Hi, the schools that buy our building kits keep asking for something that drives. I'd like a two-wheeled classroom rover that pupils of 8 to 12 build from pin-and-beam bricks and then program. Reckon on 5,000 kits a year. It has to fit the bricks they already own: holes on an 8 mm grid, 4.8 mm snap pins and 4.8 mm cross axles. Pupils do the brick work by hand, without tools. Anything with a circuit, motor or battery may arrive as a ready-made unit.

It should follow a line of 20 mm black tape, notice a wall or a hand half a metre ahead, obey an infrared remote, and have a small screen and a couple of buttons. Our sensors come on leads with USB-C plugs, and I want places for at least a dozen more of them. It charges from an ordinary USB-C charger, and a charging lead in the wrong socket must do no harm. One charge should last a 45-minute lesson. Classrooms have carpets, so the sockets must stand 8 kV contact discharge to IEC 61000-4-2.

It runs indoors on desks and hard floors, turns on the spot, and climbs a 1 in 10 ramp with 0.2 kg of bricks aboard. It should do at least 0.2 m/s on that ramp too. Without its leads it must fit a tray space of 210 x 145 x 95 mm, and it should weigh under 350 g, so that a child can carry it in one hand.

**Design reasoning**

**What the rover has to do**

The design mass is 305 g. With 0.2 kg of bricks that is 0.505 kg, or 4.95 N. Taking rolling drag as 5 % of the weight, the 1 in 10 ramp needs 4.95 x (0.10 + 0.05) = 0.74 N. Lifting the rover by its superstructure puts the same 5 N on the bricks. The ramp also limits how low anything may hang ahead of the wheels.

**1. Two driven wheels and a ball at the tail**

Wheels at opposite speeds turn the rover on the spot, so the third support must roll every way. A swivelling caster wheel swings round at each reversal and pushes the tail off the line. I use a 12 mm steel ball, 112 mm behind the axle. The centre of mass is an estimated 25 mm behind the axle, so the ball carries just over a fifth of the weight.

**2. Wheels of 43 mm, set by speed and ramp**

At 120 rpm a 43 mm wheel gives 3.14 x 0.043 x 2 = 0.27 m/s. A 32 mm wheel would reach 0.2 m/s only unloaded. It would also lower the line sensors by 5.5 mm, to 4.6 mm above the floor. Their front edge is 67 mm ahead of the axle, where the ramp has risen 6.6 mm by the time the wheels touch it.

**3. Small gearmotors under the plate**

- **Torque:** the ramp needs 0.74 x 0.0215 / 2 = 0.008 N m per wheel. An N20 motor with a 100:1 gearbox gives 0.025 steady and 0.085 at stall. At 0.008 N m it still turns at about 109 rpm, which is 0.24 m/s.
- **Grip:** even with the bricks right over the ball, the wheels carry about 2.1 N on the ramp. They need a friction of 0.74 / 2.1 = 0.35, and rubber on a dry ramp gives 0.5 or more.
- **Alternative motor:** the common plastic hobby gearmotor weighs about 30 g against 10 g. A pair would bring the rover to 345 g and leave only 5 g of the mass allowance.
- **Place:** with the motors on top of the plate, its underside would be 7 mm above the floor. The line follower hangs 17.6 mm below the plate, so the motors go underneath and the plate's underside is at 27.7 mm.
- **Bearings:** the wheel's middle is 7 mm outside the gearbox face. At up to 3 N a wheel that is 21 N mm on the gearbox's own plain bushes, so I add no outer bearing, subject to the maker's radial limit.
- **Housing:** a polycarbonate sleeve on four brick pins. Two M1.6 screws hold the gearbox, and slots 1.25 wide pinch the 1.4 mm leads so that a tug doesn't reach the solder.

**4. One plate as the chassis**

A ladder of beams would need many more pins before anything could drive. A single ABS plate of 19 x 11 pitches, 151.8 x 87.8 x 8 mm, takes every unit on the standard grid. It clears the tyres by 1.1 mm on each side. Its outer rows alternate upright holes with holes in the edge, so pupils can build outwards too.

**5. A two-storey controller**

A dozen spare ports, two for the fitted sensors and one for charging make 15 USB-C sockets. At 11.25 mm pitch, with three wire sockets, they need 197 mm of edge. The bridge's posts block most of the front of a 72 x 88 board. The other three edges give 195 mm between the corner screws, and the battery still has no place. Two boards 12 mm apart carry 18 USB-C sockets, with the cell between them. An ABS frame closes the gap, and its four feet press onto pins in the plate.

**6. One lithium cell**

Four AA cells weigh about 92 g against 21 g for an 1100 mAh pouch, and would take the rover to 376 g. The pouch gives 3.7 V, so a converter raises the motor supply to 6.3 V. Each USB-C sensor port has a diode in its supply against a charging lead. Every data line of the controller's sockets passes a suppressor array first.

**7. Where the sensors look**

- **Obstacles:** ultrasound, because infrared ranging depends on the colour of the wall. The two transducers face forward, 55.7 mm above the floor.
- **Remote:** the receiver faces up from a bridge of beams, above everything else. Below it, 32 mm of height is left for bricks and the sensor leads.
- **Line:** five reflective pairs at 0, ±12 and ±26 mm. The widest gap is 14 mm, so 20 mm tape is always under at least one until it leaves the outer pair. Their faces are 10.1 mm above the floor, 3.5 mm clear of the ramp. Nearer would give a stronger signal, but at 5 mm they would strike the ramp.

**8. Pins and fits**

Pins of 4.8 mm enter 4.85 mm holes and catch in the far counterbore. I estimate 14 N to push one in and 25 N to pull it out, well over the 5 N load. Whether pupils of 8 can manage both is still to be tried. A unit on four pins would need 4 x 14 = 56 N if pushed on straight, so it has to be rocked on and off. Cross axles press into flats 0.1 mm tight.

**Making**

- **Plate, beams, connectors, tail bracket, hubs, module shells and frames, controller frame:** injection-moulded ABS. One kit holds 32 standard pins, or 160,000 a year, and the fits are a few hundredths, so moulding suits the whole brick family.
- **Pins, axles, line-board hanger, caster holder and cap:** injection-moulded acetal, which is springy and slides well.
- **Motor housings:** injection-moulded polycarbonate.
- **Tyres:** moulded natural rubber.
- **Circuit boards:** FR4, assembled and soldered.
- **Bought:** gearmotors, cell, ball, display, sensors, switches, sockets, leads, spacers and screws.

**Assembly**

1. At the factory, solder and test the boards. Tape the cell to the lower board, then close the controller with M3 screws into four spacers.
2. Snap each sensor board between its shell and frame, and plug in its lead.
3. Slide the gearmotors into their housings and screw them. Screw the line board to its hanger and plug in its lead.
4. Pupils pin the motor units and line follower under the plate, and the tail with its caster behind it.
5. They add the connectors and controller, then the bridge with its axles, then the front module.
6. They stretch the tyres over the hubs, press on the wheels and plug the leads into the controller.

The motor leads cross under the plate. The line follower's lead runs along its underside, and the two flat sensor leads loop over the right wheel.

For service, a fingernail opens the caster for cleaning. The controller rocks off its pins, and its upper four screws give access to the cell.

**Check against the brief**

| Target | Verdict |
|---|---|
| 210 x 145 x 95 mm without leads | Met: 187.7 x 128 x 81.8 |
| Under 350 g | Met by estimate: 305 g |
| 0.2 m/s, also on the ramp | Met by calculation: 0.24 |
| 1 in 10 ramp with 0.2 kg | Torque, grip and clearance met. See the load's place below |
| Turns on the spot | Met |
| A dozen spare ports | Met: 15 |
| Screen and two buttons | Met: 1.3 inch display, two buttons on the upper board |
| Pupils program it | Open: the processor and its programming link aren't in the model yet |
| Charges from a USB-C charger | Upper rear socket, 5 V at 0.5 A. To be tested |
| Existing bricks, no tools | Grid met. Pin and wheel forces to be tested with children |
| 20 mm tape | Spacing met. Signal at 10 mm to be tested |
| Obstacle at 0.5 m, remote | To be tested |
| 45 minutes | To be tested. The average draw must stay under 1.1 / 0.75 = 1.47 A |
| 8 kV, wrong lead | Protected, to be tested |

**Weak spots still open**

- Nothing supports the nose. On the level, 0.2 kg placed more than 305 x 25 / 200 = 38 mm ahead of the axle tips the rover, and sooner when it drives down a ramp. A hard stop can dip the nose too. Bricks belong over or behind the axle, and the software should slow down gradually. Before release the nose needs a skid that clears the ramp, or the buyer must agree to this limit, which I have yet to ask.
- The flat leads reach some 32 mm beyond the right tyre and pass close above it, so they must be laid with care until shorter leads or a clip keep them off it.
- One motor lead hangs about 7 mm above the floor. It must be shortened or tied up under the plate.
- A stalled motor loads the hub's seat on the shaft to about the strength of ABS, so the seat must become longer or the motor's current limit lower. Then repeated stalls are to be tested.

design.py (build123d, millimetres) builds the pieces and their assembly, and ends with product, the parts list, where each made piece names the folder of its shop programs. Its other words: bodies: what moves as one, the first standing still; joins: how the copies of a body hold; joints: a tree, each at 0 in the pose drawn; holds_by: the pair that keeps a setting, or hand, or load; rolls: how it runs on the floor; cables: drawn only; order: each copy with the way it comes from, and how far; show: about six seconds of the product at work; slack: loose by nature, but captive; along: threaded on before the wire is fixed; yearly: how many are made in a year; spec: the ratings, loads, sizes and flows of such a product; drives: what moves each axis; tools: tool points with their payload. Part 1 of 2:

FILE: design.py
"""Two-wheel classroom rover of pin-and-beam bricks: x forward, y to its left, z up."""

import math

from build123d import *


# Brick standard (Technic pin-and-beam system)
PITCH = 8
HOLE_D = 4.85
CBORE_D, CBORE_DEPTH = 6.2, 0.8
BEAM_W, BEAM_T = 7.4, 7.8
BRICK_GAP = 0.2  # between neighbours on the grid
AXLE_D, AXLE_ARM = 4.8, 1.85
GRIP = 0.1  # interference of a round face between moulded flats, which give along their lines of contact
PLAY = 0.2  # between mouldings, and behind a catch
CONTACT = 0.04  # a plug's sprung contacts are drawn as this interference
DRAFT = 0.6
BEAM_WALL, BEAM_SPINE, BEAM_RING_D, CORE_DEPTH = 1, 2.2, 7.6, 2.9  # core-outs between the holes
PIN_D, PIN_BORE = 4.8, 3
COLLAR_D, COLLAR_H = 6.1, 0.75
GATE_VESTIGE = 0.5
COLLAR_FLAT = COLLAR_D / 2 - GATE_VESTIGE  # from a pin's axis to the flat that takes its gate
LIP, LIP_AT, LIP_RAMP, TIP_D, TIP_AT = 0.3, 7.25, 0.2, 4.4, 7.9  # a pin goes in with 14 N and lets go with 25 N
PIN_SLOT_W, PIN_SLOT_L, AXLE_PIN_FLOOR = 1.8, 6.8, 1
NOTCH_D, NOTCH_W, NOTCH_AT = 3.8, 0.8, 3.2  # finger grooves of the axles
LEAD_IN = 0.4

# Plate and tail bracket
PLATE_COLUMNS, PLATE_ROWS = 9, 5  # holes to each side of the middle one
STAR_RING_D, STAR_TIP_R = 8.1, 0.4  # the four-pointed core-outs between the holes
EDGE_SLOT_AT, EDGE_SLOT_W, EDGE_HOLE_L = 7.1, 0.8, 7.5  # an edge hole ends in a slot that takes the pin's lip
EDGE_RIM, EDGE_HUMP_R, EDGE_HUMP_SINK = 1.3, 4.5, 0.4
TAIL_ROWS, TAIL_WALL = 2, 1.5
TAIL_RIM = 4.2  # from the outer holes to the edge, so that their rims fill

# Wheels
WHEEL_D, WHEEL_W, WHEEL_X, WHEEL_Y = 43, 19, 3 * PITCH, 54.5
CROWN_DROP, CROWN_HALF, SHOULDER_R = 1.1, 7.2, 18.2
TYRE_WALL, TYRE_MOUTH_R, TYRE_STRETCH = 2.9, 14.8, 0.5
GROOVES, GROOVE_W, GROOVE_DEPTH, GROOVE_WAVE, GROOVE_PHASE = 18, 2, 1.2, 0.9, 10
TREAD_RIB_W, TREAD_RIB_SINK = 0.8, 0.3
HUB_W, HUB_SEAT_R, HUB_BORE_R, HUB_WEB = 17.6, 13, 10.9, 1.6
HUB_RIDGE_R, HUB_RIDGE_W = 14, 13
HUB_TEETH, HUB_GAP_W, HUB_GAP_DEPTH = 12, 2.6, 5.2
HUB_BOSS_D, HUB_BOSS_IN, HUB_TOOTH_R = 7, 3.2, 0.5
HUB_FLOOR, HUB_EYE_D = 1, 2  # the floor stops on the shaft's end, which shows through the eye
HUB_SPOKES, HUB_SPOKE_W, HUB_SPOKE_H = 6, 1.2, 1.2

# N20 gearmotor and its housing
MOTOR_W, MOTOR_H, GEARBOX_L, CAN_L = 12, 10, 9, 15
MOTOR_Y = 47.5  # the gearbox's front
GEAR_PLATE, GEAR_PLATE_MID = 0.8, 5.2
SHAFT_D, SHAFT_FLAT, SHAFT_L, SHAFT_PLAY = 3, 2.5, 9.3, 0.06
MOTOR_BOSS_D, MOTOR_BOSS_H, MOTOR_SCREWS_APART = 3.9, 0.6, 9
MOTOR_SCREW_D, MOTOR_SCREW_L, MOTOR_SCREW_PITCH, MOTOR_SCREW_HEAD = 1.6, 3, 0.35, (3.2, 1.3)
END_CAP_T, END_BOSS_D, END_BOSS_H, TABS_APART, TAB_W, TAB_T, TAB_L = 0.6, 5, 0.8, 7, 1.5, 0.3, 1.4
HOUSING_WALL, HOUSING_L = 1.5, 23.4
HOUSING_FRONT, ROOF_T, ROOF_L = 2, 1.2, 10  # the wall that takes the screws, and the roof over the gears
ARM_T, ARM_H, ARM_L, LEAD_GRIP_AT, LEAD_PINCH = 2.6, 4, 35, 31.5, 0.15  # two arms guard the motor board, and either grips the leads
EAR_H, EAR_W = 10, 8.5
EAR_X, EAR_YS = 2 * PITCH, (4 * PITCH, 5 * PITCH)
MOTOR_BOARD_W, MOTOR_BOARD_UP, MOTOR_BOARD_DOWN, MOTOR_BOARD_T = 12, 5.7, 6.5, 1
LEAD_HOLE_D, LEAD_HOLES_APART, LEAD_HOLE_UP, TAB_SLOT, BOSS_HOLE_D = 1, 2.4, 4.2, (0.6, 1.8), 5.2

# Caster
BALL_D = 12
CAP_BORE, CAP_WALL, CAP_DRAFT, CAP_MOUTH_D, CAP_MOUTH_Z, CAP_LIP_H = 12.8, 1.3, 1, 11, 3, 1.8
TONGUE_W, TONGUE_L, TONGUE_SLIT, TONGUE_BAR, TONGUE_WINDOW = 5.2, 8.5, 0.9, 1.6, (2.6, 2.2)
BARB, BARB_W, BARB_L = 0.45, 2.2, 1.7
HOLDER_FLANGE_D, HOLDER_CORE, HOLDER_FLOOR = 14, (9.6, 6.8), 1.8

# Levels and places on the grid
AXLE_Z = WHEEL_D / 2
MOTOR_DROP = ROOF_T + MOTOR_H / 2  # the gearbox bears on its housing's roof
UNDER = AXLE_Z + MOTOR_DROP  # the plate's underside
DECK = UNDER + PITCH
SHAFT_END = MOTOR_Y + SHAFT_L - WHEEL_Y  # beyond the wheel's middle
FOOT_Z = DECK + PITCH / 2  # lowest and highest holes of the bridge
SPAN_Z = FOOT_Z + 4 * PITCH
BRIDGE_SPAN, BRIDGE_KNEE, BRIDGE_L = 6 * PITCH, 2 * PITCH, 8 * PITCH
CONNECTOR_Y, BRIDGE_Y, UPRIGHT_Y = 2 * PITCH, 3 * PITCH, 4 * PITCH
TOP_MODULE_X, FRONT_MODULE_X, HANGER_X = 3 * PITCH, 9 * PITCH, 8 * PITCH
TAIL_X = -(PLATE_COLUMNS + 1) * PITCH  # the bracket's front row
CASTER_X = TAIL_X - PITCH
AXLE_OUT = 6  # the left front axle stands out by this

# Sensor modules
MODULE = 5 * PITCH - BRICK_GAP
MODULE_CORNER, MODULE_HOLES = 4.6, 4 * PITCH
SHELL_FLOOR, SHELL_ROOM, SHELL_BAY = 1.1, (35.8, 22.8), (23.6, 25.8)
FRAME_T, WINDOW, FRAME_EDGE = 4, (30.4, 22), 0.5
FRAME_CORE, FRAME_CORE_DEPTH = (23, 4.2), 1.7
PEG_D, PEG_H, PEG_Y = 2, 2, 16.3
HOOK_Y, HOOK_W, HOOK_T, HOOK_L, HOOK_NOSE, HOOK_BARB = 9.5, 3, 1.1, 5.8, 1.6, 0.65
BOARD_T, BOARD_PLAY, BOARD_CORNER = 1.6, 0.25, 1
MODULE_BOARD, MODULE_BOARD_NOTCH = (36, 25), (2.4, 5.1)  # its corners make way for the hooks
MODULE_SOCKET_X = 17.3
CAN_D, CAN_H, CANS_APART, MESH_D, MESH_PITCH = 12.5, 9, 17.5, 10, 0.9
CAN_PINS_APART, PIN_HOLE_D, LEG_D, LEG_L = 8.5, 1, 0.7, 2.6
CAN_CRIMP_AT, CAN_CRIMP_R = 1.3, 0.35

# Line board
HANGER_STAND, HANGER_PAD_D = 1.6, 7.2  # the pads between hanger and board
HANGER_BOSS_D, HANGER_PILOT_D, HANGER_PEG_D, HANGER_PEG_H = 5, 2.3, 4.7, 1.4
LINE_SCREW_D, LINE_SCREW_L, LINE_SCREW_HEAD = 2.9, 9.5, (5.5, 2.4)
HANGER_CORE, HANGER_CORE_Y = (1.5, 5.4), 3.3
LINE_W, LINE_BACK, LINE_FRONT = 60, 3, 28
LINE_TAB_W, LINE_TAB_BACK = 28, -6
LINE_TONGUE_W, LINE_TONGUE_BACK = 16, -17
LINE_SOCKET_X = LINE_TONGUE_BACK + 0.7
LINE_HOLE_X, LINE_HOLE_Y, SCREW_HOLE_D = 8, 25.5, 3.2
LINE_PIN_HOLE_D = 4.9
SENSOR_X, SENSOR_YS, SENSOR = 22.5, (-26, -12, 0, 12, 26), (9, 4.5, 6.4)
SENSOR_LEGS = (5.4, 2.5)

# Controller
CONTROLLER_X = -5 * PITCH
CONTROLLER_SCREWS = (8 * PITCH, 10 * PITCH)
CONTROLLER = (9 * PITCH, 11 * PITCH)
STACK_GAP, STACK_INSET, STACK_WALL, STACK_PARTING = 12, 0.5, 1.5, 7
NOTCH_PLAY = 0.3  # of the sockets and spacers in the wall
SPACER_D, SCREW_D, SCREW_L, SCREW_PITCH = 4.5, 3, 6, 0.5
SCREW_HEAD = (5.6, 0.7)  # the four lower heads lie in counterbores of the plate
FOOT_D, FOOT_Y, FOOT_LEAD_IN, LIP_ROOM_D = 8, PITCH, 0.3, 5.7  # four brick holes in the frame take the pins that mount the controller
SOUND_SLOTS, SOUND_SLOT, SOUND_PITCH, SOUND_Y = 7, (1.6, 4.6), 3, 23  # in the rear wall
PORT_PITCH = 11.25
UPPER_RIGHT_PORTS = (-2 * PORT_PITCH, -PORT_PITCH, 7.5, 20)
UPPER_LEFT_PORTS = tuple(k * PORT_PITCH for k in range(-2, 3))
LOWER_RIGHT_PORTS = (-PORT_PITCH, 0, PORT_PITCH)
LOWER_LEFT_PORTS, LOWER_REAR_PORTS, LINE_PORT_X = (-2 * PORT_PITCH, 1.8, 13), (-26, 26), -10.3
MOTOR_PORT_X, SPARE_PORT_X = 23, -22
DISPLAY_AT, DISPLAY, DISPLAY_WINDOW, DISPLAY_BORDER = (-12.3, 0.5), (23, 36, 4), (15, 32.5), 1.4
DISPLAY_TAIL_W, DISPLAY_TAIL_T, DISPLAY_FOLD, DISPLAY_SINK = 11, 0.2, (1, 3.4), 0.5
DISPLAY_CONTACTS, DISPLAY_CONTACTS_X, DISPLAY_RIM = (4, 22), 5, 1  # the tail widens under the panel to 30 contacts at 0.7
DISPLAY_TAPE, DISPLAY_TAPE_X = (12, 32, 0.5), -4
BUTTON_X, BUTTON_Y, BUTTON_BODY, BUTTON_W, BUTTON_R, BUTTON_H, BUTTON_TRAVEL = -7, 26, (6, 6, 3.4), 5, 1.6, 5.2, 0.25
LAMP_AT, LAMP, LAMP_WINDOW_D, LAMP_PITCH = (-15.2, 27), (2.8, 3.5, 1.9), 2.4, 1
AERIAL_X, AERIAL, FERRITE_T = 20.2, (27, 38), 0.2  # the card reader's loop, and the ferrite sheet that parts it from the cell
SWITCH_AT, SWITCH, SWITCH_LEVER, SWITCH_TRAVEL, SWITCH_PINS = (-22.5, -30.5), (8.5, 3.7, 3.5), (1.6, 1.5, 2), 2, 2.5
SWITCH_COVER_T, SWITCH_TAB = 0.3, (2.4, 1.6)
MIC_AT, MIC_HOLE_D = (18.4, 22.5), 0.5
HEADER_AT, HEADER_PINS, HEADER_PITCH, HEADER_PIN, HEADER_BAR, HEADER_OUT = (-10, -23.5), 12, 2.54, 0.64, 3.8, 5.8
HEADER_SOCKET_H, HEADER_FUNNEL = 7.5, 1.8
CELL, CELL_X, CELL_GUARD, TAPE = (51.5, 34, 6), -1.5, 4.5, (40, 26, 0.5)
CELL_GUARD_W, CELL_SOCKET_AT = 30, (28.5, 25)

# USB Type-C receptacle and plug
USB_W, USB_H, USB_L, USB_MOUTH, USB_DEPTH = 8.94, 3.26, 7.3, (8.34, 2.56), 6.2
USB_TONGUE = (4.6, 6.69, 0.7)
USB_LEG_Y, USB_LEGS, USB_SLOT_W = 4.32, ((-2.6, 1.2), (-6.78, 1.7)), 0.6  # behind the mouth, slot length
USB_SHELL, USB_PLUG_IN, USB_PLUG_OUT = (8.25, 2.4), 5, 2.2
USB_GRIP, USB_NECK, USB_BOOT = (16.5, 10.2, 5.2), (2.2, 8, 4), (2.2, 6.6, 2.8)

# JST PH wire sockets and plugs
PH_PITCH, PH_L, PH_H, PH_WALL, PH_DEPTH, PH_PIN, PH_AXIS = 2, 6, 5.5, 0.75, 4.8, 0.5, 2.9
PH_MOUTH_H, PH_PLUG_OUT = 4, 2.4
SLEEVE = ((5.4, 0, 10.6, 4.6), (8.5, 0.2, 9.6, 4.2), (13, 1.4, 6.8, 3.2), (19, 4.6, 6.2, 3))  # along, droop, width, height
CORE_D, CORE_PITCH, LEAD_D = 1.5, 1.3, 1.4

# Molex Pico-Lock 2.0 socket and plug of the cell
PICO, PICO_MOUTH, PICO_PITCH, PICO_PLUG_OUT = (7.6, 7.95, 2), (5.5, 6, 1.5), 2, 1.5

SIDES = (-1, 1)  # right, left
BASE = (Align.CENTER, Align.CENTER, Align.MIN)
HANG = (Align.CENTER, Align.CENTER, Align.MAX)
BEHIND = (Align.MAX, Align.CENTER, Align.CENTER)
AHEAD = (Align.MIN, Align.CENTER, Align.CENTER)
SLOPE = math.tan(math.radians(DRAFT))


def at(x=0, y=0, z=0, turn=0):
    return Location((x, y, z), (0, 0, turn))


def over(x=0, y=0, z=0, turn=0):
    """Upside down, for what is soldered under a board."""
    return at(x, y, z, turn) * Rot(180, 0, 0)


def across(x, y, z):
    """The piece's z lies across the rover, its y points up."""
    return Location((x, y, z), (90, 0, 0))


# ---------------------------------------------------------------- shared features


def cross_section():
    """Section of a cross axle."""
    with BuildSketch() as section:
        Rectangle(2 * AXLE_D, AXLE_ARM)
        Rectangle(AXLE_ARM, 2 * AXLE_D)
        Circle(AXLE_D / 2, mode=Mode.INTERSECT)
    return section.sketch


def cross_hole():
    """An axle hole where it is tightest: four flats grip the axle's round tips, and its flanks are free."""
    with BuildSketch() as section:
        Rectangle(AXLE_D - GRIP, AXLE_ARM + PLAY / 2)
        Rectangle(AXLE_ARM + PLAY / 2, AXLE_D - GRIP)
    return section.sketch


def pin_hole(length, far_depth=CBORE_DEPTH, waist=None):
    """The room of a brick hole from z = 0 down, counterbored at both ends and drafted both ways from its waist."""
    waist = waist or (length / 2 if far_depth else length)
    bore, seat = HOLE_D / 2, CBORE_D / 2
    near = [(0, 0), (seat + CBORE_DEPTH * SLOPE, 0), (seat, -CBORE_DEPTH), (bore + (waist - CBORE_DEPTH) * SLOPE, -CBORE_DEPTH)]
    middle = [(bore, -waist)] if CBORE_DEPTH < waist < length - far_depth else []
    far = [(bore + (length - far_depth - waist) * SLOPE, far_depth - length)]
    if far_depth:
        far += [(seat, far_depth - length), (seat + far_depth * SLOPE, -length)]
    with BuildPart() as room:
        with BuildSketch(Plane.XZ):
            Polygon(*reversed([*near, *middle, *far, (0, -length)]), align=None)
        revolve(axis=Axis.Z)
    return room.part


def pin_end(collar=COLLAR_H):
    """One end of a snap pin, up from z = 0: collar, hollow shank, and two long jaws, each with a crescent lip that is ramped both ways."""
    r, crest = PIN_D / 2, LIP_AT + LIP_RAMP
    with BuildPart() as lip:
        with BuildSketch(Plane.XZ):
            Polygon((0, LIP_AT - LIP_RAMP), (r - 2 * LIP, LIP_AT - LIP_RAMP), (r, crest), (r - LEAD_IN, TIP_AT), (0, TIP_AT), align=None)
        revolve(axis=Axis.Z)
    with BuildPart() as end:
        with BuildSketch(Plane.XZ):
            Polygon((0, 0), (r, 0), (r, LIP_AT), (TIP_D / 2, TIP_AT), (0, TIP_AT), align=None)
        revolve(axis=Axis.Z)
        for s in SIDES:
            add(Pos(0, s * LIP) * lip.part)
        Hole(PIN_BORE / 2)
        with BuildSketch(Plane.YZ), Locations((0, TIP_AT)):
            SlotOverall(2 * PIN_SLOT_L, PIN_SLOT_W, rotation=90)
        extrude(amount=PIN_D, both=True, mode=Mode.SUBTRACT)
        if collar:
            with BuildSketch():
                Circle(COLLAR_D / 2)
                Circle(PIN_BORE / 2, mode=Mode.SUBTRACT)
            extrude(amount=collar)
    return end.part


def gate_relief():
    """The flat on a pin's collar, which keeps the gate's vestige clear of the counterbore."""
    with BuildPart() as relief:
        with Locations((0, COLLAR_FLAT, 0)):
            Box(COLLAR_D, 2 * GATE_VESTIGE, 2 * COLLAR_H, align=(Align.CENTER, Align.MIN, Align.CENTER))
    return relief.part


def cross_screw(d, length, head_d, head_h):
    """A screw with a rounded head and a cross recess."""
    with BuildPart() as screw:
        Cylinder(head_d / 2, head_h, align=BASE)
        fillet(screw.faces().sort_by(Axis.Z)[-1].edges(), 0.6 * head_h)
        Cylinder(d / 2, length, align=HANG)
        with BuildSketch(Plane.XY.offset(head_h)):
            Rectangle(0.9 * d, d / 4)
            Rectangle(d / 4, 0.9 * d)
        extrude(amount=-0.45 * d, mode=Mode.SUBTRACT)
    return screw.part


def beam(path, pin_holes, axle_holes=(), slot=None):
    """A beam along the path, with its holes along z and cored out between them from both faces."""
    legs = [((Vector(a) + Vector(b)) / 2, b) for a, b in zip(path, path[1:])]
    slot_ends = ((Vector(slot[0]) + Vector(slot[1])) / 2, slot[1]) if slot else None
    with BuildPart() as part:
        with BuildSketch():
            for middle, end in legs:
                SlotCenterPoint(middle, end, BEAM_W)
        extrude(amount=BEAM_T / 2, taper=DRAFT)
        with BuildSketch(Plane.XY.offset(BEAM_T / 2 - CORE_DEPTH)) as cores:
            for middle, end in legs:
                SlotCenterPoint(middle, end, BEAM_W - 2 * BEAM_WALL)
            for middle, end in legs:
                SlotCenterPoint(middle, end, BEAM_SPINE, mode=Mode.SUBTRACT)
            with Locations(*pin_holes, *axle_holes):
                Circle(BEAM_RING_D / 2, mode=Mode.SUBTRACT)
            if slot:
                SlotCenterPoint(*slot_ends, BEAM_RING_D, mode=Mode.SUBTRACT)
            for sliver in cores.faces().filter_by(lambda face: face.area < 0.5):
                add(sliver, mode=Mode.SUBTRACT)
            fillet(cores.vertices(), 0.25)
        extrude(amount=CORE_DEPTH, taper=-DRAFT, mode=Mode.SUBTRACT)
        if slot:
            for size, floor in ((HOLE_D, 0), (CBORE_D, BEAM_T / 2 - CBORE_DEPTH)):
                with BuildSketch(Plane.XY.offset(floor)):
                    SlotCenterPoint(*slot_ends, size)
                extrude(amount=BEAM_T / 2, taper=-DRAFT, mode=Mode.SUBTRACT)
        if axle_holes:
            with BuildSketch(), Locations(*axle_holes):
                add(cross_hole())
            extrude(amount=BEAM_T / 2, taper=-DRAFT, mode=Mode.SUBTRACT)
        mirror(about=Plane.XY)
        with Locations(*((x, y, BEAM_T / 2) for x, y in pin_holes)):
            add(pin_hole(BEAM_T), mode=Mode.SUBTRACT)
    return part.part


def edge_cell():
    """The room round an edge hole that runs from the origin toward -x: hole, lip slot, and the hollows over and under its tube."""
    with BuildPart() as hollow:
        with Locations((-EDGE_RIM, 0, PITCH / 2)):
            Box(EDGE_SLOT_AT - EDGE_RIM, CBORE_D, CORE_DEPTH, align=(Align.MAX, Align.CENTER, Align.MAX))
        with Locations((0, 0, PITCH / 2 - EDGE_HUMP_SINK - EDGE_HUMP_R)):
            Cylinder(EDGE_HUMP_R, 2 * PITCH, rotation=(0, 90, 0), mode=Mode.SUBTRACT)
        with BuildSketch(), Locations((-EDGE_SLOT_AT - EDGE_SLOT_W / 2, 0)):
            Rectangle(EDGE_SLOT_W, CBORE_D)
        extrude(amount=PITCH / 2, taper=-DRAFT)
        mirror(about=Plane.XY)
        add(Rot(0, 90, 0) * pin_hole(EDGE_HOLE_L, 0))
    return hollow.part


def star_core():
    """The room between four brick holes, from z = 0 down: it follows their rings, and ends in four round tips."""
    apart = STAR_RING_D / 2 + STAR_TIP_R
    tip = PITCH / 2 - math.sqrt(apart**2 - (PITCH / 2) ** 2)
    touch = tip + (PITCH / 2 - tip) * STAR_TIP_R / apart
    with BuildPart() as core:
        with BuildSketch():
            Rectangle(2 * touch, 2 * touch)
            with GridLocations(PITCH, PITCH, 2, 2):
                Circle(STAR_RING_D / 2, mode=Mode.SUBTRACT)
            with PolarLocations(tip, 4):
                Circle(STAR_TIP_R)
        extrude(amount=-CORE_DEPTH)
    return core.part


def perforated(outline, holes, cores, edge_holes):
    """A plate one pitch thick about z = 0."""
    with BuildPart() as part:
        extrude(outline, amount=PITCH / 2, taper=DRAFT)
        mirror(about=Plane.XY)
        with Locations(*(face(x, y, s * PITCH / 2) for x, y in cores for face, s in zip((over, at), SIDES))):
            add(star_core(), mode=Mode.SUBTRACT)
        with Locations(*((x, y, PITCH / 2) for x, y in holes)):
            add(pin_hole(PITCH), mode=Mode.SUBTRACT)
        with Locations(*edge_holes):
            add(edge_cell(), mode=Mode.SUBTRACT)
    return part.part


# ---------------------------------------------------------------- bricks

PLATE_END, PLATE_SIDE = (PLATE_COLUMNS + 0.5) * PITCH, (PLATE_ROWS + 0.5) * PITCH
PLATE_EDGE_HOLES = [
    *(at(s * PLATE_END, j * PITCH, turn=90 - 90 * s) for s in SIDES for j in range(1 - PLATE_ROWS, PLATE_ROWS, 2)),
    *(at(i * PITCH, s * PLATE_SIDE, turn=90 * s) for s in SIDES for i in range(1 - PLATE_COLUMNS, PLATE_COLUMNS, 2)),
]
TAIL_EDGE_HOLES = [at(PITCH / 2, s * TAIL_ROWS * PITCH) for s in SIDES]


def make_plate():
    with BuildSketch() as outline:
        RectangleRounded(2 * PLATE_END - BRICK_GAP, 2 * PLATE_SIDE - BRICK_GAP, BEAM_T / 2)
    holes = [(i * PITCH, j * PITCH) for i in range(-PLATE_COLUMNS, PLATE_COLUMNS + 1) for j in range(-PLATE_ROWS, PLATE_ROWS + 1)
             if (abs(i) < PLATE_COLUMNS and abs(j) < PLATE_ROWS) or (i % 2 and j % 2)]
    cores = [((i + 0.5) * PITCH, (j + 0.5) * PITCH) for i in range(1 - PLATE_COLUMNS, PLATE_COLUMNS - 1) for j in range(1 - PLATE_ROWS, PLATE_ROWS - 1)]
    return perforated(outline.sketch, holes, cores, PLATE_EDGE_HOLES)


def tail_hollows():
    """The rear corners are cored out from below"""
    with BuildPart() as hollows:
        with BuildSketch(Plane.XY.offset(-PITCH / 2)), Locations(*((-PITCH, s * TAIL_ROWS * PITCH) for s in SIDES)):
            Circle(TAIL_RIM - TAIL_WALL)
        extrude(amount=PITCH - TAIL_WALL, taper=2 * DRAFT)
    return hollows.part


def make_tail_bracket():
    """Two rows of five pitches."""
    with BuildSketch() as outline:
        with Locations((BEAM_T / 2, 0)):
            Rectangle(BEAM_T / 2 + PITCH + TAIL_RIM, 2 * (TAIL_ROWS * PITCH + TAIL_RIM), align=(Align.MAX, Align.CENTER))
        fillet(outline.vertices().group_by(Axis.X)[0], TAIL_RIM)
        fillet(outline.vertices().group_by(Axis.X)[-1], 0.5)
    holes = [(x, j * PITCH) for x in (-PITCH, 0) for j in range(1 - TAIL_ROWS, TAIL_ROWS)]
    with BuildPart() as bracket:
        add(perforated(outline.sketch, holes, [(-PITCH / 2, s * PITCH / 2) for s in SIDES], TAIL_EDGE_HOLES))
        add(tail_hollows(), mode=Mode.SUBTRACT)
    return bracket.part


def make_bent_beam():
    knee, shin, foot = (BRIDGE_SPAN, 0), (BRIDGE_L, -BRIDGE_KNEE), (BRIDGE_L, FOOT_Z - SPAN_Z)
    step = PITCH * math.cos(math.radians(45))
    slot = ((knee[0] + step, -step), (shin[0] - step, shin[1] + step))
    holes = [(x, 0) for x in range(PITCH, BRIDGE_SPAN + 1, PITCH)] + [shin, (BRIDGE_L, shin[1] - PITCH)]
    return beam([(0, 0), knee, shin, foot], holes, [(0, 0), foot], slot)


def make_l_beam():
    top = 3 * PITCH
    return beam([(0, 0), (0, top), (PITCH, top)], [(0, PITCH), (0, 2 * PITCH), (0, top), (PITCH, top)], [(0, 0)])


def make_upright():
    return beam([(0, 0), (0, 4 * PITCH)], [(0, k * PITCH) for k in range(5)])


def connector_core(length):
    """The connector's axle hole, which opens toward -y."""
    with BuildPart() as core:
        with BuildSketch(Plane.XZ.offset(-BEAM_W / 2)):
            add(cross_hole())
        extrude(amount=length, taper=-DRAFT)
    return core.part


def make_connector():
    """Two pin holes along z, and an axle hole along y at the origin."""
    with BuildPart() as part:
        with BuildSketch():
            SlotCenterPoint((PITCH, 0), (2 * PITCH, 0), BEAM_W)
            Rectangle(PITCH + 1, BEAM_W)
        extrude(amount=BEAM_T / 2, taper=DRAFT)
        with BuildSketch(Plane.XY.offset(BEAM_T / 2 - CORE_DEPTH)) as core:
            with Locations((1.5 * PITCH, 0)):
                Rectangle(PITCH, BEAM_W - 2 * BEAM_WALL)
                Rectangle(PITCH, BEAM_SPINE, mode=Mode.SUBTRACT)
            with Locations((PITCH, 0), (2 * PITCH, 0)):
                Circle(BEAM_RING_D / 2, mode=Mode.SUBTRACT)
            fillet(core.vertices(), 0.25)
        extrude(amount=CORE_DEPTH, taper=-DRAFT, mode=Mode.SUBTRACT)
        mirror(about=Plane.XY)
        with BuildSketch(Plane.XZ):
            Rectangle(PITCH, 2 * PITCH, align=(Align.MAX, Align.CENTER))
            Circle(BEAM_T / 2, mode=Mode.SUBTRACT)
        extrude(amount=BEAM_W, both=True, mode=Mode.SUBTRACT)  # round end
        add(connector_core(PITCH), mode=Mode.SUBTRACT)
        with Locations((PITCH, 0, BEAM_T / 2), (2 * PITCH, 0, BEAM_T / 2)):
            add(pin_hole(BEAM_T), mode=Mode.SUBTRACT)
    return part.part


def make_pin():
    with BuildPart() as pin:
        add(pin_end())
        mirror(about=Plane.XY)
        add(gate_relief(), mode=Mode.SUBTRACT)
    return pin.part


def make_long_pin():
    """Three pitches long: one above its collar, two below, so that it clasps two bricks."""
    bore = PIN_BORE / 2
    with BuildPart() as pin:
        add(pin_end())
        add(over(z=-PITCH) * pin_end(0))
        with BuildSketch(Plane.XZ):
            Polygon((bore, 0), (bore - 0.2, -PITCH / 2), (bore, -PITCH), (PIN_D / 2, -PITCH), (PIN_D / 2, -COLLAR_H), (COLLAR_D / 2, -COLLAR_H), (COLLAR_D / 2, 0),
                    align=None)
        revolve(axis=Axis.Z)
        add(gate_relief(), mode=Mode.SUBTRACT)
    return pin.part


def axle(pitches):
    """A cross axle about the origin, with a lead-in and a finger groove at each end."""
    half, r = (pitches * PITCH - BRICK_GAP) / 2, AXLE_D / 2
    notch = half - NOTCH_AT
    with BuildPart() as part:
        extrude(cross_section(), amount=half)
        with BuildSketch(Plane.XZ):
            Polygon((r - 2 * LEAD_IN, half + LEAD_IN), (r + LEAD_IN, half - 2 * LEAD_IN), (r + LEAD_IN, half + LEAD_IN), align=None)
            with Locations((NOTCH_D / 2, notch)):
                Rectangle(1, NOTCH_W, align=(Align.MIN, Align.CENTER))
        revolve(axis=Axis.Z, mode=Mode.SUBTRACT)
        mirror(about=Plane.XY)
    return part.part


def make_short_axle():
    return axle(2)


def make_long_axle():
    return axle(3)


def make_axle_pin():
    """A snap pin toward +z, a cross axle toward -z."""
    r = AXLE_D / 2
    with BuildPart() as part:
        extrude(cross_section(), amount=-TIP_AT)
        with BuildSketch(Plane.XZ):
            Polygon((r - 2 * LEAD_IN, -TIP_AT - LEAD_IN), (r + LEAD_IN, -TIP_AT - LEAD_IN), (r + LEAD_IN, 2 * LEAD_IN - TIP_AT), align=None)
        revolve(axis=Axis.Z, mode=Mode.SUBTRACT)
        add(pin_end())
        Cylinder(PIN_BORE / 2, AXLE_PIN_FLOOR, align=BASE)
        add(gate_relief(), mode=Mode.SUBTRACT)
    return part.part


def hanger_pilot():
    """The screw's pilot hole, up from the line board's seat, with a lead-in."""
    with BuildPart() as pilot:
        Cone(LINE_SCREW_D / 2, HANGER_PILOT_D / 2, LEAD_IN, align=BASE)
        Cylinder(HANGER_PILOT_D / 2, HANGER_STAND + PITCH, align=BASE)
    return pilot.part


def make_hanger():
    """A block of three pitches with two holes along x and two pins up; below, two pegs locate the line board, and a screw draws it onto three pads."""
    seat = -PITCH / 2 - HANGER_STAND
    with BuildPart() as part:
        with BuildSketch(Plane.YZ):
            RectangleRounded(2 * PITCH + BEAM_W, PITCH, 2)
        extrude(amount=BEAM_T / 2, taper=DRAFT)
        with BuildSketch(Plane.YZ.offset(BEAM_T / 2)), GridLocations(2 * HANGER_CORE_Y, 0, 2, 1):
            RectangleRounded(*HANGER_CORE, 0.3)
        extrude(amount=-CORE_DEPTH, taper=DRAFT, mode=Mode.SUBTRACT)
        mirror(about=Plane.YZ)
        for s in SIDES:
            add(Pos(0, s * PITCH, PITCH / 2) * pin_end())
            with Locations((0, s * PITCH, 0)):
                Cylinder(COLLAR_D / 2, PITCH)  # root of the pin
            with Locations((0, s * PITCH, seat)):
                Cylinder(HANGER_PAD_D / 2, HANGER_STAND + 1.2, align=BASE)
                Cylinder(HANGER_PEG_D / 2, HANGER_PEG_H, align=HANG)
            with Locations((0, s * PITCH, -PITCH / 2)):
                Cylinder(PIN_BORE / 2, PITCH, align=HANG, mode=Mode.SUBTRACT)
            add(Pos(BEAM_T / 2, s * PITCH, 0) * Rot(0, 90, 0) * pin_hole(BEAM_T), mode=Mode.SUBTRACT)
        chamfer([face.outer_wire().edge() for face in part.faces().group_by(Axis.Z)[0]], FOOT_LEAD_IN)
        with Locations((0, 0, seat)):
            Cylinder(HANGER_BOSS_D / 2, HANGER_STAND + 0.5, align=BASE)
            add(hanger_pilot(), mode=Mode.SUBTRACT)
    return part.part


# ---------------------------------------------------------------- drive


def motor_room():
    """The sleeve that the gearmotor slides into from -y, open above behind its roof, with the holes for the gearbox's boss and screws."""
    reach = HOUSING_L + ARM_L
    with BuildPart() as room:
        with BuildSketch(Plane.XZ), Locations((0, -MOTOR_DROP - PLAY / 2)):
            Rectangle(MOTOR_W + PLAY, MOTOR_H + PLAY)
        extrude(amount=reach, taper=-DRAFT)
        with BuildSketch(Plane.XZ.offset(ROOF_L)):
            Rectangle(MOTOR_W + PLAY + 2 * ROOF_L * SLOPE, MOTOR_DROP)
        extrude(amount=reach - ROOF_L, taper=-DRAFT)
        split(bisect_by=Plane.XY, keep=Keep.BOTTOM)
        with BuildSketch(Plane.XZ), Locations((0, -MOTOR_DROP)):
            Circle((MOTOR_BOSS_D + PLAY) / 2)
            with GridLocations(MOTOR_SCREWS_APART, 0, 2, 1):
                Circle((MOTOR_SCREW_D + PLAY) / 2)
        extrude(amount=-HOUSING_FRONT - 0.5)
    return room.part


def housing_hollows():
    """The core-outs beside the sleeve, and in each arm two slots that pinch the leads; the plate shuts them."""
    inner, outer = MOTOR_W / 2 + PLAY + HOUSING_WALL, EAR_X - EAR_W / 2 + 0.3
    with BuildPart() as hollows:
        with BuildSketch(), Locations((0, sum(EAR_YS) / 2 - MOTOR_Y)), GridLocations(inner + outer, 0, 2, 1):
            RectangleRounded(outer - inner, PITCH + EAR_W - 2 * HOUSING_WALL, 0.8)
        extrude(amount=HOUSING_WALL - EAR_H, taper=DRAFT)
        with BuildSketch(Plane.YZ), Locations((-LEAD_GRIP_AT, 0)), GridLocations(LEAD_HOLES_APART, 0, 2, 1):
            SlotOverall(2 * (MOTOR_DROP - LEAD_HOLE_UP) + LEAD_D, LEAD_D - LEAD_PINCH, rotation=90)
        extrude(amount=EAR_X, both=True)
        split(bisect_by=Plane.XY, keep=Keep.BOTTOM)
    return hollows.part


def make_motor_housing():
    """The top lies against the plate at z = 0, the gearbox's front at y = 0."""
    with BuildPart() as housing:
        with BuildSketch(), Locations((0, sum(EAR_YS) / 2 - MOTOR_Y)):
            RectangleRounded(2 * EAR_X + EAR_W, PITCH + EAR_W, EAR_W / 2)
        extrude(amount=-EAR_H, taper=DRAFT)
        with BuildSketch(), Locations((0, (HOUSING_FRONT - HOUSING_L) / 2)):
            RectangleRounded(MOTOR_W + 2 * (PLAY + HOUSING_WALL), HOUSING_L + HOUSING_FRONT, 0.8)
        extrude(amount=-ROOF_T - MOTOR_H - PLAY - HOUSING_WALL, taper=DRAFT)
        root = MOTOR_Y - EAR_YS[0] + EAR_W / 2 - HOUSING_WALL / 2
        with BuildSketch(), Locations((0, -(root + ARM_L) / 2)):
            RectangleRounded(MOTOR_W + 4 * PLAY + 2 * ARM_T, ARM_L - root, 0.8)
        extrude(amount=-ARM_H, taper=DRAFT)
        add(motor_room(), mode=Mode.SUBTRACT)
        add(housing_hollows(), mode=Mode.SUBTRACT)
        with Locations(*((s * EAR_X, y - MOTOR_Y, 0) for s in SIDES for y in EAR_YS)):
            add(pin_hole(EAR_H, EAR_H - PITCH + CBORE_DEPTH, PITCH / 2), mode=Mode.SUBTRACT)
    return housing.part


def make_gearbox():
    """N20 gearbox: three brass plates on two posts; its idler gears are plain discs"""
    with BuildPart() as box:
        with Locations((0, 0, 0), (0, 0, -GEAR_PLATE_MID), (0, 0, GEAR_PLATE - GEARBOX_L)):
            Box(MOTOR_W, MOTOR_H, GEAR_PLATE, align=HANG)
        with Locations((4.4, -3.3, 0), (-4.4, 3.3, 0)):
            Cylinder(1.1, GEARBOX_L, align=HANG)
        with Locations((-3.3, -2.4, 0), (3.3, 2.4, 0)):
            Cylinder(0.5, GEARBOX_L, align=HANG)
        for x, y, z, r in ((-3.3, -2.4, -1, 0.9), (-3.3, -2.4, -3.2, 2.4), (3.3, 2.4, -3.7, 2.4), (-3.3, -2.4, -6.3, 1), (3.3, 2.4, -6.6, 2.4)):
            with Locations((x, y, z)):
                Cylinder(r, 1.2, align=HANG)
        Cylinder(MOTOR_BOSS_D / 2, MOTOR_BOSS_H, align=BASE)
        Cylinder((SHAFT_D + SHAFT_PLAY) / 2, 2 * GEAR_PLATE + 0.1, mode=Mode.SUBTRACT)
        with GridLocations(MOTOR_SCREWS_APART, 0, 2, 1):
            Cylinder(MOTOR_SCREW_D / 2, GEAR_PLATE, align=HANG, mode=Mode.SUBTRACT)
    return box.part


def can_section():
    with BuildSketch() as section:
        Circle(MOTOR_W / 2)
        Rectangle(MOTOR_W + 1, MOTOR_H, mode=Mode.INTERSECT)
    return section.sketch


def make_motor():
    with BuildPart() as motor:
        extrude(Pos(0, 0, -GEARBOX_L) * can_section(), amount=-CAN_L)
    return motor.part


def make_motor_cap():
    """The motor's plastic brush cap, with its bearing boss and two tabs."""
    with BuildPart() as cap:
        extrude(Pos(0, 0, -GEARBOX_L - CAN_L) * can_section(), amount=-END_CAP_T)
        with Locations((0, 0, -GEARBOX_L - CAN_L - END_CAP_T)):
            Cylinder(END_BOSS_D / 2, END_BOSS_H, align=HANG)
            with GridLocations(TABS_APART, 0, 2, 1):
                Box(TAB_T, TAB_W, TAB_L, align=HANG)
    return cap.part


def make_motor_screw():
    return cross_screw(MOTOR_SCREW_D, MOTOR_SCREW_L, *MOTOR_SCREW_HEAD)


def shaft_hole():
    """For the N20 gearmotor's D shaft: one wide flat takes the torque, and five flats of a hexagon grip the round."""
    with BuildSketch() as section:
        RegularPolygon((SHAFT_D - GRIP) / 2, 6, major_radius=False)
        with Locations((0, SHAFT_FLAT - SHAFT_D / 2)):
            Rectangle(2 * SHAFT_D, SHAFT_D, align=(Align.CENTER, Align.MIN), mode=Mode.SUBTRACT)
    return section.sketch


def make_motor_shaft():
    with BuildPart() as shaft:
        with Locations((0, 0, SHAFT_L)):
            Cylinder(SHAFT_D / 2, SHAFT_L + 2 * GEAR_PLATE, align=HANG)
        with Locations((0, SHAFT_FLAT - SHAFT_D / 2, 2 * MOTOR_BOSS_H)):
            Box(SHAFT_D, SHAFT_D, SHAFT_L, align=(Align.CENTER, Align.MIN, Align.MIN), mode=Mode.SUBTRACT)
        with Locations((0, 0, -GEAR_PLATE - 0.1)):
            Cylinder(2.8, 1.6, align=HANG)  # the last gear
    return shaft.part


def tooth_gap():
    """The gap between two of the hub's teeth, from z = 0 down; it rounds their tips."""
    with BuildPart() as gap:
        with BuildSketch(Plane.YZ) as section:
            Trapezoid(HUB_GAP_W, HUB_GAP_DEPTH, 88, rotation=180, align=(Align.CENTER, Align.MIN))
            Rectangle(HUB_GAP_W + 3 * HUB_TOOTH_R, 1, align=(Align.CENTER, Align.MIN))
            fillet(section.vertices().group_by(Axis.Y)[1].sort_by(Axis.X)[1:-1], HUB_TOOTH_R)
        extrude(amount=3, both=True)
    return gap.part


def hub_socket():
    """The shaft's blind seat, which grips all along for all its draft, and the eye in its floor."""
    with BuildPart() as socket:
        extrude(shaft_hole(), amount=SHAFT_END, taper=DRAFT)
        extrude(shaft_hole(), amount=-HUB_BOSS_IN, taper=-DRAFT)
        with Locations((0, 0, SHAFT_END)):
            Cylinder(HUB_EYE_D / 2, HUB_FLOOR, align=BASE)
        with Locations((0, 0, -HUB_BOSS_IN)):
            Cone(SHAFT_D / 2 + LEAD_IN, SHAFT_D / 2 - 0.7, LEAD_IN + 0.7, align=BASE)
    return socket.part


def make_hub():
    """About the wheel's middle plane, +z outward."""
    half, ridge, web = HUB_W / 2, HUB_RIDGE_W / 2, HUB_WEB / 2
    boss = HUB_BOSS_D / 2
    with BuildPart() as hub:
        with BuildSketch(Plane.XZ):
            Polygon((0, 0), (HUB_RIDGE_R, 0), (HUB_RIDGE_R - ridge * SLOPE, ridge), (HUB_SEAT_R, ridge), (HUB_SEAT_R, half - 0.6),
                    (HUB_SEAT_R - 0.6, half), (HUB_BORE_R + 0.6, half), (HUB_BORE_R + half * SLOPE, half - 0.5), (HUB_BORE_R, web), (0, web), align=None)
        revolve(axis=Axis.Z)
        mirror(about=Plane.XY)
        Cone(boss, boss - (SHAFT_END + HUB_FLOOR) * SLOPE, SHAFT_END + HUB_FLOOR, align=BASE)
        Cone(boss - HUB_BOSS_IN * SLOPE, boss, HUB_BOSS_IN, align=HANG)
        with PolarLocations((HUB_BORE_R + boss) / 2, HUB_SPOKES):
            Box(HUB_BORE_R - boss + 1, HUB_SPOKE_W, web + HUB_SPOKE_H, align=BASE)
        with Locations((0, 0, half)), PolarLocations(HUB_SEAT_R, HUB_TEETH):
            add(tooth_gap(), mode=Mode.SUBTRACT)
        add(hub_socket(), mode=Mode.SUBTRACT)
    return hub.part


def tread_groove():
    """One wavy groove across the tread at -x, parted by the middle rib."""
    r, reach = WHEEL_D / 2, WHEEL_W / 2 + 0.5
    with BuildPart() as groove:
        with BuildSketch(Plane.YZ.offset(2 - SHOULDER_R)):
            with BuildLine():
                for s in SIDES:
                    for y in (-GROOVE_W / 2, GROOVE_W / 2):
                        ThreePointArc((y, 0), (y - s * GROOVE_WAVE, s * reach * 0.45), (y + s * GROOVE_WAVE / 2, s * reach))
                    Line(((s * GROOVE_WAVE - GROOVE_W) / 2, s * reach), ((s * GROOVE_WAVE + GROOVE_W) / 2, s * reach))
            make_face()
        extrude(amount=6, dir=(-1, 0, 0))
        with BuildSketch(Plane.XZ):  # the carcass under the tread
            with BuildLine():
                floor = ThreePointArc((SHOULDER_R - 0.4, -reach - 0.2), (r - GROOVE_DEPTH, 0), (SHOULDER_R - 0.4, reach + 0.2))
                Polyline(floor @ 1, (0, reach + 0.2), (0, -reach - 0.2), floor @ 0)
            make_face()
            Rectangle(r - TREAD_RIB_SINK, TREAD_RIB_W, align=(Align.MIN, Align.CENTER))
        revolve(axis=Axis.Z, mode=Mode.SUBTRACT)
    return groove.part


def make_tyre():
    """A hollow tyre whose two beads sit beside the hub's ridge."""
    r, half, bead = WHEEL_D / 2, WHEEL_W / 2, HUB_SEAT_R - TYRE_STRETCH
    inner, roof = half - TYRE_WALL, r - TYRE_WALL
    with BuildPart() as tyre:
        with BuildSketch(Plane.XZ):
            with BuildLine():
                crown = ThreePointArc((r - CROWN_DROP, -CROWN_HALF), (r, 0), (r - CROWN_DROP, CROWN_HALF))
                for s in SIDES:
                    TangentArc((r - CROWN_DROP, s * CROWN_HALF), (SHOULDER_R, s * half), tangent=s * (crown % ((s + 1) / 2)))
                    Polyline((SHOULDER_R, s * half), (TYRE_MOUTH_R, s * half), (bead, s * (inner + 1.3)), (bead, s * inner), (roof - CROWN_DROP, s * inner))
                ThreePointArc((roof - CROWN_DROP, -inner), (roof, 0), (roof - CROWN_DROP, inner))
            make_face()
        revolve(axis=Axis.Z)
        with PolarLocations(0, GROOVES, GROOVE_PHASE):
            add(tread_groove(), mode=Mode.SUBTRACT)
    return tyre.part


def make_motor_board():
    """Lies flat on the motor's plastic cap, centred by its boss; +y is down."""
    with BuildPart() as board:
        with BuildSketch():
            with Locations((0, (MOTOR_BOARD_DOWN - MOTOR_BOARD_UP) / 2)):
                RectangleRounded(MOTOR_BOARD_W, MOTOR_BOARD_UP + MOTOR_BOARD_DOWN, BOARD_CORNER)
            Circle(BOSS_HOLE_D / 2, mode=Mode.SUBTRACT)
            with GridLocations(TABS_APART, 0, 2, 1):
                SlotOverall(TAB_SLOT[1], TAB_SLOT[0], rotation=90, mode=Mode.SUBTRACT)
            with Locations((0, -LEAD_HOLE_UP)), GridLocations(LEAD_HOLES_APART, 0, 2, 1):
                Circle(LEAD_HOLE_D / 2, mode=Mode.SUBTRACT)
        extrude(amount=MOTOR_BOARD_T)
    return board.part


# ---------------------------------------------------------------- caster

CASTER_TOP = UNDER - BRICK_GAP / 2
CAP_TOP = CASTER_TOP - BEAM_T
CAP_H, CAP_SLOPE = CAP_TOP - CAP_MOUTH_Z, math.tan(math.radians(CAP_DRAFT))
BARB_AT = BEAM_T + TONGUE_BAR + PLAY  # below the holder's top


def holder_room():
    with BuildPart() as room:
        with BuildSketch():
            SlotOverall(*HOLDER_CORE)
        extrude(amount=BALL_D + HOLDER_FLOOR - CASTER_TOP, taper=DRAFT)
    return room.part


def make_caster_holder():
    """Two ears on the tail's pins, top at z = 0, and a hollow spigot with two barbs, whose floor rests on the ball."""
    depth, seat, barb = CASTER_TOP - BALL_D, (CAP_BORE - PLAY) / 2, CAP_BORE / 2 + BARB
    with BuildPart() as holder:
        with BuildSketch():
            SlotCenterToCenter(2 * PITCH, EAR_W, rotation=90)
            Circle(HOLDER_FLANGE_D / 2)
        extrude(amount=-BEAM_T, taper=DRAFT)
        with Locations((0, 0, -BEAM_T)):
            Cone(seat - PLAY, seat, depth - BEAM_T, align=HANG)
        with BuildSketch(Plane.XZ):
            Polygon((seat - LEAD_IN, -BARB_AT), (seat - LEAD_IN, -BARB_AT - BARB_L), (barb, -BARB_AT - PLAY), (barb, -BARB_AT), align=None)
            mirror(about=Plane.YZ)
        extrude(amount=BARB_W / 2, both=True)
        add(holder_room(), mode=Mode.SUBTRACT)
        with GridLocations(0, 2 * PITCH, 1, 2):
            add(pin_hole(BEAM_T), mode=Mode.SUBTRACT)
            with Locations((0, 0, CBORE_DEPTH - BEAM_T)):
                Cone(CBORE_D / 2 + 0.15, CBORE_D / 2 + 0.02, depth - BEAM_T + CBORE_DEPTH, align=HANG, mode=Mode.SUBTRACT)
    return holder.part


def cap_room():
    bore = CAP_BORE / 2
    with BuildPart() as room:
        with BuildSketch(Plane.XZ):
            Polygon((0, 0), (CAP_MOUTH_D / 2, 0), (bore - (CAP_H - CAP_LIP_H) * CAP_SLOPE, CAP_LIP_H), (bore, CAP_H - LEAD_IN), (bore + LEAD_IN, CAP_H), (0, CAP_H), align=None)
        revolve(axis=Axis.Z)
    return room.part


def make_caster_cap():
    """Stands on z = 0 with the mouth that keeps the ball in; a fingernail lifts its two tongues off the holder's barbs."""
    outer = CAP_BORE / 2 + CAP_WALL
    with BuildPart() as cap:
        with BuildSketch(Plane.XZ):
            Polygon((0, 0), (outer - 1, 0), (outer - CAP_H * CAP_SLOPE, CAP_LIP_H), (outer, CAP_H), (0, CAP_H), align=None)
        revolve(axis=Axis.Z)
        add(cap_room(), mode=Mode.SUBTRACT)
        with BuildSketch(Plane.YZ):
            with Locations((0, CAP_H)), GridLocations(TONGUE_W + TONGUE_SLIT, 0, 2, 1):
                SlotOverall(2 * TONGUE_L, TONGUE_SLIT, rotation=90)
            with Locations((0, CAP_H - TONGUE_BAR)):
                Rectangle(*TONGUE_WINDOW, align=(Align.CENTER, Align.MAX))
        extrude(amount=2 * outer, both=True, mode=Mode.SUBTRACT)
    return cap.part


def make_ball():
    with BuildPart() as ball:
        Sphere(BALL_D / 2)
    return ball.part


# ---------------------------------------------------------------- sensor modules

MODULE_PEGS = [(i * PITCH / 2, j * PEG_Y) for i in SIDES for j in SIDES]
HOOK_X = SHELL_ROOM[0] / 2 - PLAY  # the hooks' outer faces
MODULE_SIDE_HOLES = [at(k * PITCH, s * (MODULE + BRICK_GAP) / 2, 0, 90 * s) for s in SIDES for k in (-1, 0, 1)]

def ph_width(ways):
    return (ways + 2) * PH_PITCH - 0.1


def shell_room():
    """The room for the board's parts, and the gap for its socket toward +x."""
    rim = Plane.XY.offset(BEAM_T / 2)
    with BuildPart() as room:
        with BuildSketch(rim):
            RectangleRounded(*SHELL_ROOM, 0.8)
            RectangleRounded(*SHELL_BAY, 0.8)
        extrude(amount=SHELL_FLOOR - BEAM_T, taper=DRAFT)
        with BuildSketch(rim), Locations((MODULE, 0)):
            Rectangle(MODULE + PITCH, ph_width(4) + 0.6)
        extrude(amount=-PH_H - 0.2, taper=2)
    return room.part


def peg_holes():
    with BuildPart() as holes:
        with Locations(*((x, y, BEAM_T / 2) for x, y in MODULE_PEGS)):
            Cylinder((PEG_D + PLAY) / 2, PEG_H + PLAY, align=HANG)
    return holes.part


def hook_windows():
    """Open to the shell's back, where a small screwdriver frees the hooks"""
    with BuildPart() as windows:
        with BuildSketch(Plane.XY.offset(-BEAM_T / 2)), GridLocations(2 * (HOOK_X - LEAD_IN), 2 * HOOK_Y, 2, 2):
            Rectangle(2 * (LEAD_IN + HOOK_BARB + PLAY), HOOK_W + 2 * PLAY)
        extrude(amount=BEAM_T - HOOK_L + PLAY)
    return windows.part


def make_module_shell():
    """About its middle, open toward +z; three pin holes in each y side."""
    with BuildPart() as shell:
        with BuildSketch(Plane.XY.offset(BEAM_T / 2)):
            RectangleRounded(MODULE, MODULE, MODULE_CORNER)
        extrude(amount=-BEAM_T, taper=DRAFT)
        fillet(shell.faces().sort_by(Axis.Z)[0].edges(), 0.3)
        add(shell_room(), mode=Mode.SUBTRACT)
        with Locations(*MODULE_SIDE_HOLES):
            add(Rot(0, 90, 0) * pin_hole(PITCH, 0), mode=Mode.SUBTRACT)
        with Locations(over(z=-BEAM_T / 2)), GridLocations(MODULE_HOLES, MODULE_HOLES, 2, 2):
            add(pin_hole(BEAM_T, 0), mode=Mode.SUBTRACT)
        add(peg_holes(), mode=Mode.SUBTRACT)
        add(hook_windows(), mode=Mode.SUBTRACT)
    return shell.part


def module_board_outline(grow=0):
    length, width = (size + 2 * grow for size in MODULE_BOARD)
    with BuildSketch() as outline:
        Rectangle(length - 2 * MODULE_BOARD_NOTCH[0], width)
        Rectangle(length, width - 2 * MODULE_BOARD_NOTCH[1])
        fillet(outline.vertices(), BOARD_CORNER)
    return outline.sketch


def frame_room():
    """The board's seat in the frame's back, and a hollow to each side of it."""
    with BuildPart() as room:
        extrude(module_board_outline(BOARD_PLAY), amount=BOARD_T)
        with BuildSketch(), GridLocations(0, 2 * PEG_Y, 1, 2):
            RectangleRounded(*FRAME_CORE, 0.8)
        extrude(amount=FRAME_CORE_DEPTH)
    return room.part


def make_module_frame():
    """Its back lies on the shell at z = 0 and traps the board; four pegs locate it and four hooks hold it."""
    back, tip = HOOK_X - HOOK_T, -HOOK_L - HOOK_NOSE
    with BuildPart() as frame:
        with BuildSketch():
            RectangleRounded(MODULE, MODULE, MODULE_CORNER)
        extrude(amount=FRAME_T, taper=DRAFT)
        fillet(frame.faces().sort_by(Axis.Z)[-1].edges(), FRAME_EDGE)
        with BuildSketch(Plane.XY.offset(FRAME_T)):
            RectangleRounded(*WINDOW, 0.4)
        extrude(amount=-FRAME_T, taper=2, mode=Mode.SUBTRACT)
        add(frame_room(), mode=Mode.SUBTRACT)
        with Locations(*((x, y, 0) for x, y in MODULE_PEGS)):
            Cone(PEG_D / 2, PEG_D / 2 + PLAY, FRAME_CORE_DEPTH, align=BASE)
            Cone(PEG_D / 2 - PLAY, PEG_D / 2, PEG_H, align=HANG)
        for s in SIDES:
            with BuildSketch(Plane.XZ.offset(s * HOOK_Y)):
                Polygon((back, 0), (back - 2 * tip * SLOPE, tip), (HOOK_X, tip), (HOOK_X + HOOK_BARB, -HOOK_L - PLAY), (HOOK_X + HOOK_BARB, -HOOK_L),
                        (HOOK_X, -HOOK_L), (HOOK_X, 0), align=None)
                mirror(about=Plane.YZ)
            extrude(amount=HOOK_W / 2, both=True)
        with Locations((0, 0, FRAME_T)), GridLocations(MODULE_HOLES, MODULE_HOLES, 2, 2):
            Cone(HOLE_D / 2, HOLE_D / 2 + FRAME_T * SLOPE, FRAME_T, align=HANG, mode=Mode.SUBTRACT)
            Cone(HOLE_D / 2, HOLE_D / 2 + LEAD_IN, LEAD_IN, align=HANG, mode=Mode.SUBTRACT)
    return frame.part


def make_receiver_board():
    with BuildPart() as board:
        extrude(module_board_outline(), amount=BOARD_T)
    return board.part


def make_sonar_board():
    with BuildPart() as board:
        with BuildSketch():
            add(module_board_outline())
            with GridLocations(CANS_APART, CAN_PINS_APART, 2, 2):
                Circle(PIN_HOLE_D / 2, mode=Mode.SUBTRACT)
        extrude(amount=BOARD_T)
    return board.part


def make_transducer():
    with BuildPart() as can:
        Cylinder(CAN_D / 2, CAN_H, align=BASE)
        fillet(can.faces().sort_by(Axis.Z)[-1].edges(), 0.6)
        with Locations((0, 0, CAN_H)):
            Cylinder(MESH_D / 2, 3, align=HANG, mode=Mode.SUBTRACT)
        with Locations((0, 0, CAN_CRIMP_AT)):
            Torus(CAN_D / 2, CAN_CRIMP_R, mode=Mode.SUBTRACT)  # the crimp that holds its base
        with GridLocations(0, CAN_PINS_APART, 1, 2):
            Cylinder(LEG_D / 2, LEG_L, align=HANG)
    return can.part


def make_transducer_mesh():
    with BuildPart() as mesh:
        with Locations((0, 0, CAN_H - 3)):
            Cylinder(MESH_D / 2, 2.6, align=BASE)
        spots = [p for p in GridLocations(MESH_PITCH, MESH_PITCH, 11, 11).locations if p.position.length < (MESH_D - MESH_PITCH) / 2]
        with BuildSketch(Plane.XY.offset(CAN_H)), Locations(*spots):
            Rectangle(MESH_PITCH * 2 / 3, MESH_PITCH * 2 / 3)
        extrude(amount=-1, mode=Mode.SUBTRACT)
    return mesh.part


def make_receiver():
    """Infrared remote receiver, 4 x 5, with its lens up."""
    with BuildPart() as receiver:
        with BuildSketch():
            RectangleRounded(4, 5, 0.4)
        extrude(amount=2.6, taper=4)
        with Locations((0, 0, 3)):
            Cylinder(1.6, 1, align=HANG)
            Sphere(1.6, arc_size1=0, align=BASE)
        with GridLocations(5, 2.54, 2, 2):
            Box(2, 0.5, 0.3, align=BASE)
    return receiver.part


# ---------------------------------------------------------------- line board


def make_line_board():
    """The hanger's middle is the origin."""
    with BuildPart() as board:
        with BuildSketch() as outline:
            for back, width in ((LINE_BACK, LINE_W), (LINE_TAB_BACK, LINE_TAB_W), (LINE_TONGUE_BACK, LINE_TONGUE_W)):
                with Locations((back, 0)):
                    Rectangle(LINE_FRONT - back, width, align=(Align.MIN, Align.CENTER))
            fillet(outline.vertices(), BOARD_CORNER)
            with GridLocations(0, 2 * PITCH, 1, 2):
                Circle(LINE_PIN_HOLE_D / 2, mode=Mode.SUBTRACT)
            with Locations((0, 0), *((LINE_HOLE_X, s * LINE_HOLE_Y) for s in SIDES)):
                Circle(SCREW_HOLE_D / 2, mode=Mode.SUBTRACT)
            with Locations(*((SENSOR_X, y) for y in SENSOR_YS)), GridLocations(*SENSOR_LEGS, 2, 2):
                Circle(PIN_HOLE_D / 2, mode=Mode.SUBTRACT)
        extrude(amount=BOARD_T)
    return board.part


def make_line_screw():
    return cross_screw(LINE_SCREW_D, LINE_SCREW_L, *LINE_SCREW_HEAD)


def make_line_sensor():
    """Reflective infrared pair, looking toward +z."""
    with BuildPart() as sensor:
        Box(*SENSOR, align=BASE)
        with Locations((0, 0, SENSOR[2])), GridLocations(SENSOR[0] / 2, 0, 2, 1):
            Cylinder(1.6, 1.8, align=HANG, mode=Mode.SUBTRACT)
            with Locations((0, 0, -1.8)):
                Sphere(1.5, arc_size1=0, align=BASE)
        with GridLocations(*SENSOR_LEGS, 2, 2):
            Cylinder(0.25, LEG_L - 0.4, align=HANG)
    return sensor.part


# ---------------------------------------------------------------- sockets and plugs: origin on the board at the mouth, which faces +x


def make_usb_socket():
    middle = (0, 0, USB_H / 2)
    with BuildPart() as socket:
        with BuildSketch(Plane.YZ.shift_origin(middle)):
            RectangleRounded(USB_W, USB_H, 1.5)
        extrude(amount=-USB_L)
        with BuildSketch(Plane.YZ.shift_origin(middle)):
            RectangleRounded(*USB_MOUTH, 1.2)
        extrude(amount=-USB_DEPTH, mode=Mode.SUBTRACT)
        for x, length in USB_LEGS:
            with Locations((x, 0, -1)), GridLocations(0, 2 * USB_LEG_Y, 1, 2):
                Box(length - 0.7, 0.3, 1 + USB_H / 2, align=BASE)
    return socket.part


def make_usb_tongue():
    """The socket's black insert."""
    with BuildPart() as insert:
        with BuildSketch(Plane.YZ.shift_origin((0, 0, USB_H / 2)).offset(-USB_DEPTH)):
            RectangleRounded(*USB_MOUTH, 1.2)
        extrude(amount=USB_DEPTH - USB_PLUG_IN)
        with Locations((-USB_DEPTH, 0, USB_H / 2)):
            Box(USB_TONGUE[0] + 1, *USB_TONGUE[1:], align=AHEAD)
    return insert.part


def make_usb_plug():
    with BuildPart() as shell:
        with BuildSketch(Plane.YZ.shift_origin((0, 0, USB_H / 2)).offset(-USB_PLUG_IN)):
            RectangleRounded(*USB_SHELL, 1.15)
        extrude(amount=USB_PLUG_IN + USB_PLUG_OUT)
        with Locations((-USB_PLUG_IN, 0, USB_H / 2)):
            Box(USB_PLUG_IN, USB_TONGUE[1] + 0.06, USB_TONGUE[2] - CONTACT, align=AHEAD, mode=Mode.SUBTRACT)  # its contacts grip the tongue
    return shell.part


def make_usb_grip():
    with BuildPart() as grip:
        x = USB_PLUG_OUT
        for length, width, height in (USB_GRIP, USB_NECK, USB_BOOT):
            with BuildSketch(Plane.YZ.shift_origin((0, 0, USB_H / 2)).offset(x)):
                RectangleRounded(width, height, 0.42 * height)
            extrude(amount=length)
            x += length
    return grip.part


def ph_socket(ways):
    """JST PH socket, surface mount, side entry."""
    with BuildPart() as socket:
        with Locations((0, 0, PH_H / 2)):
            Box(PH_L, ph_width(ways), PH_H, align=BEHIND)
        with Locations((0, 0, PH_AXIS)):
            Box(PH_DEPTH, ph_width(ways) - 2 * PH_WALL, PH_MOUTH_H, align=BEHIND, mode=Mode.SUBTRACT)
        with Locations((0, 0, PH_H)):
            Box(PH_DEPTH - 1, (ways - 1) * PH_PITCH, 2, align=BEHIND, mode=Mode.SUBTRACT)  # keyway
        with GridLocations(0, PH_PITCH, 1, ways):
            with Locations((-PH_DEPTH, 0, PH_AXIS)):
                Box(PH_DEPTH - 1.4, PH_PIN, PH_PIN, align=AHEAD)
            with Locations((-PH_L, 0, 0.15)):
                Box(2.6, PH_PIN, 0.3, align=BEHIND)  # solder tails
    return socket.part
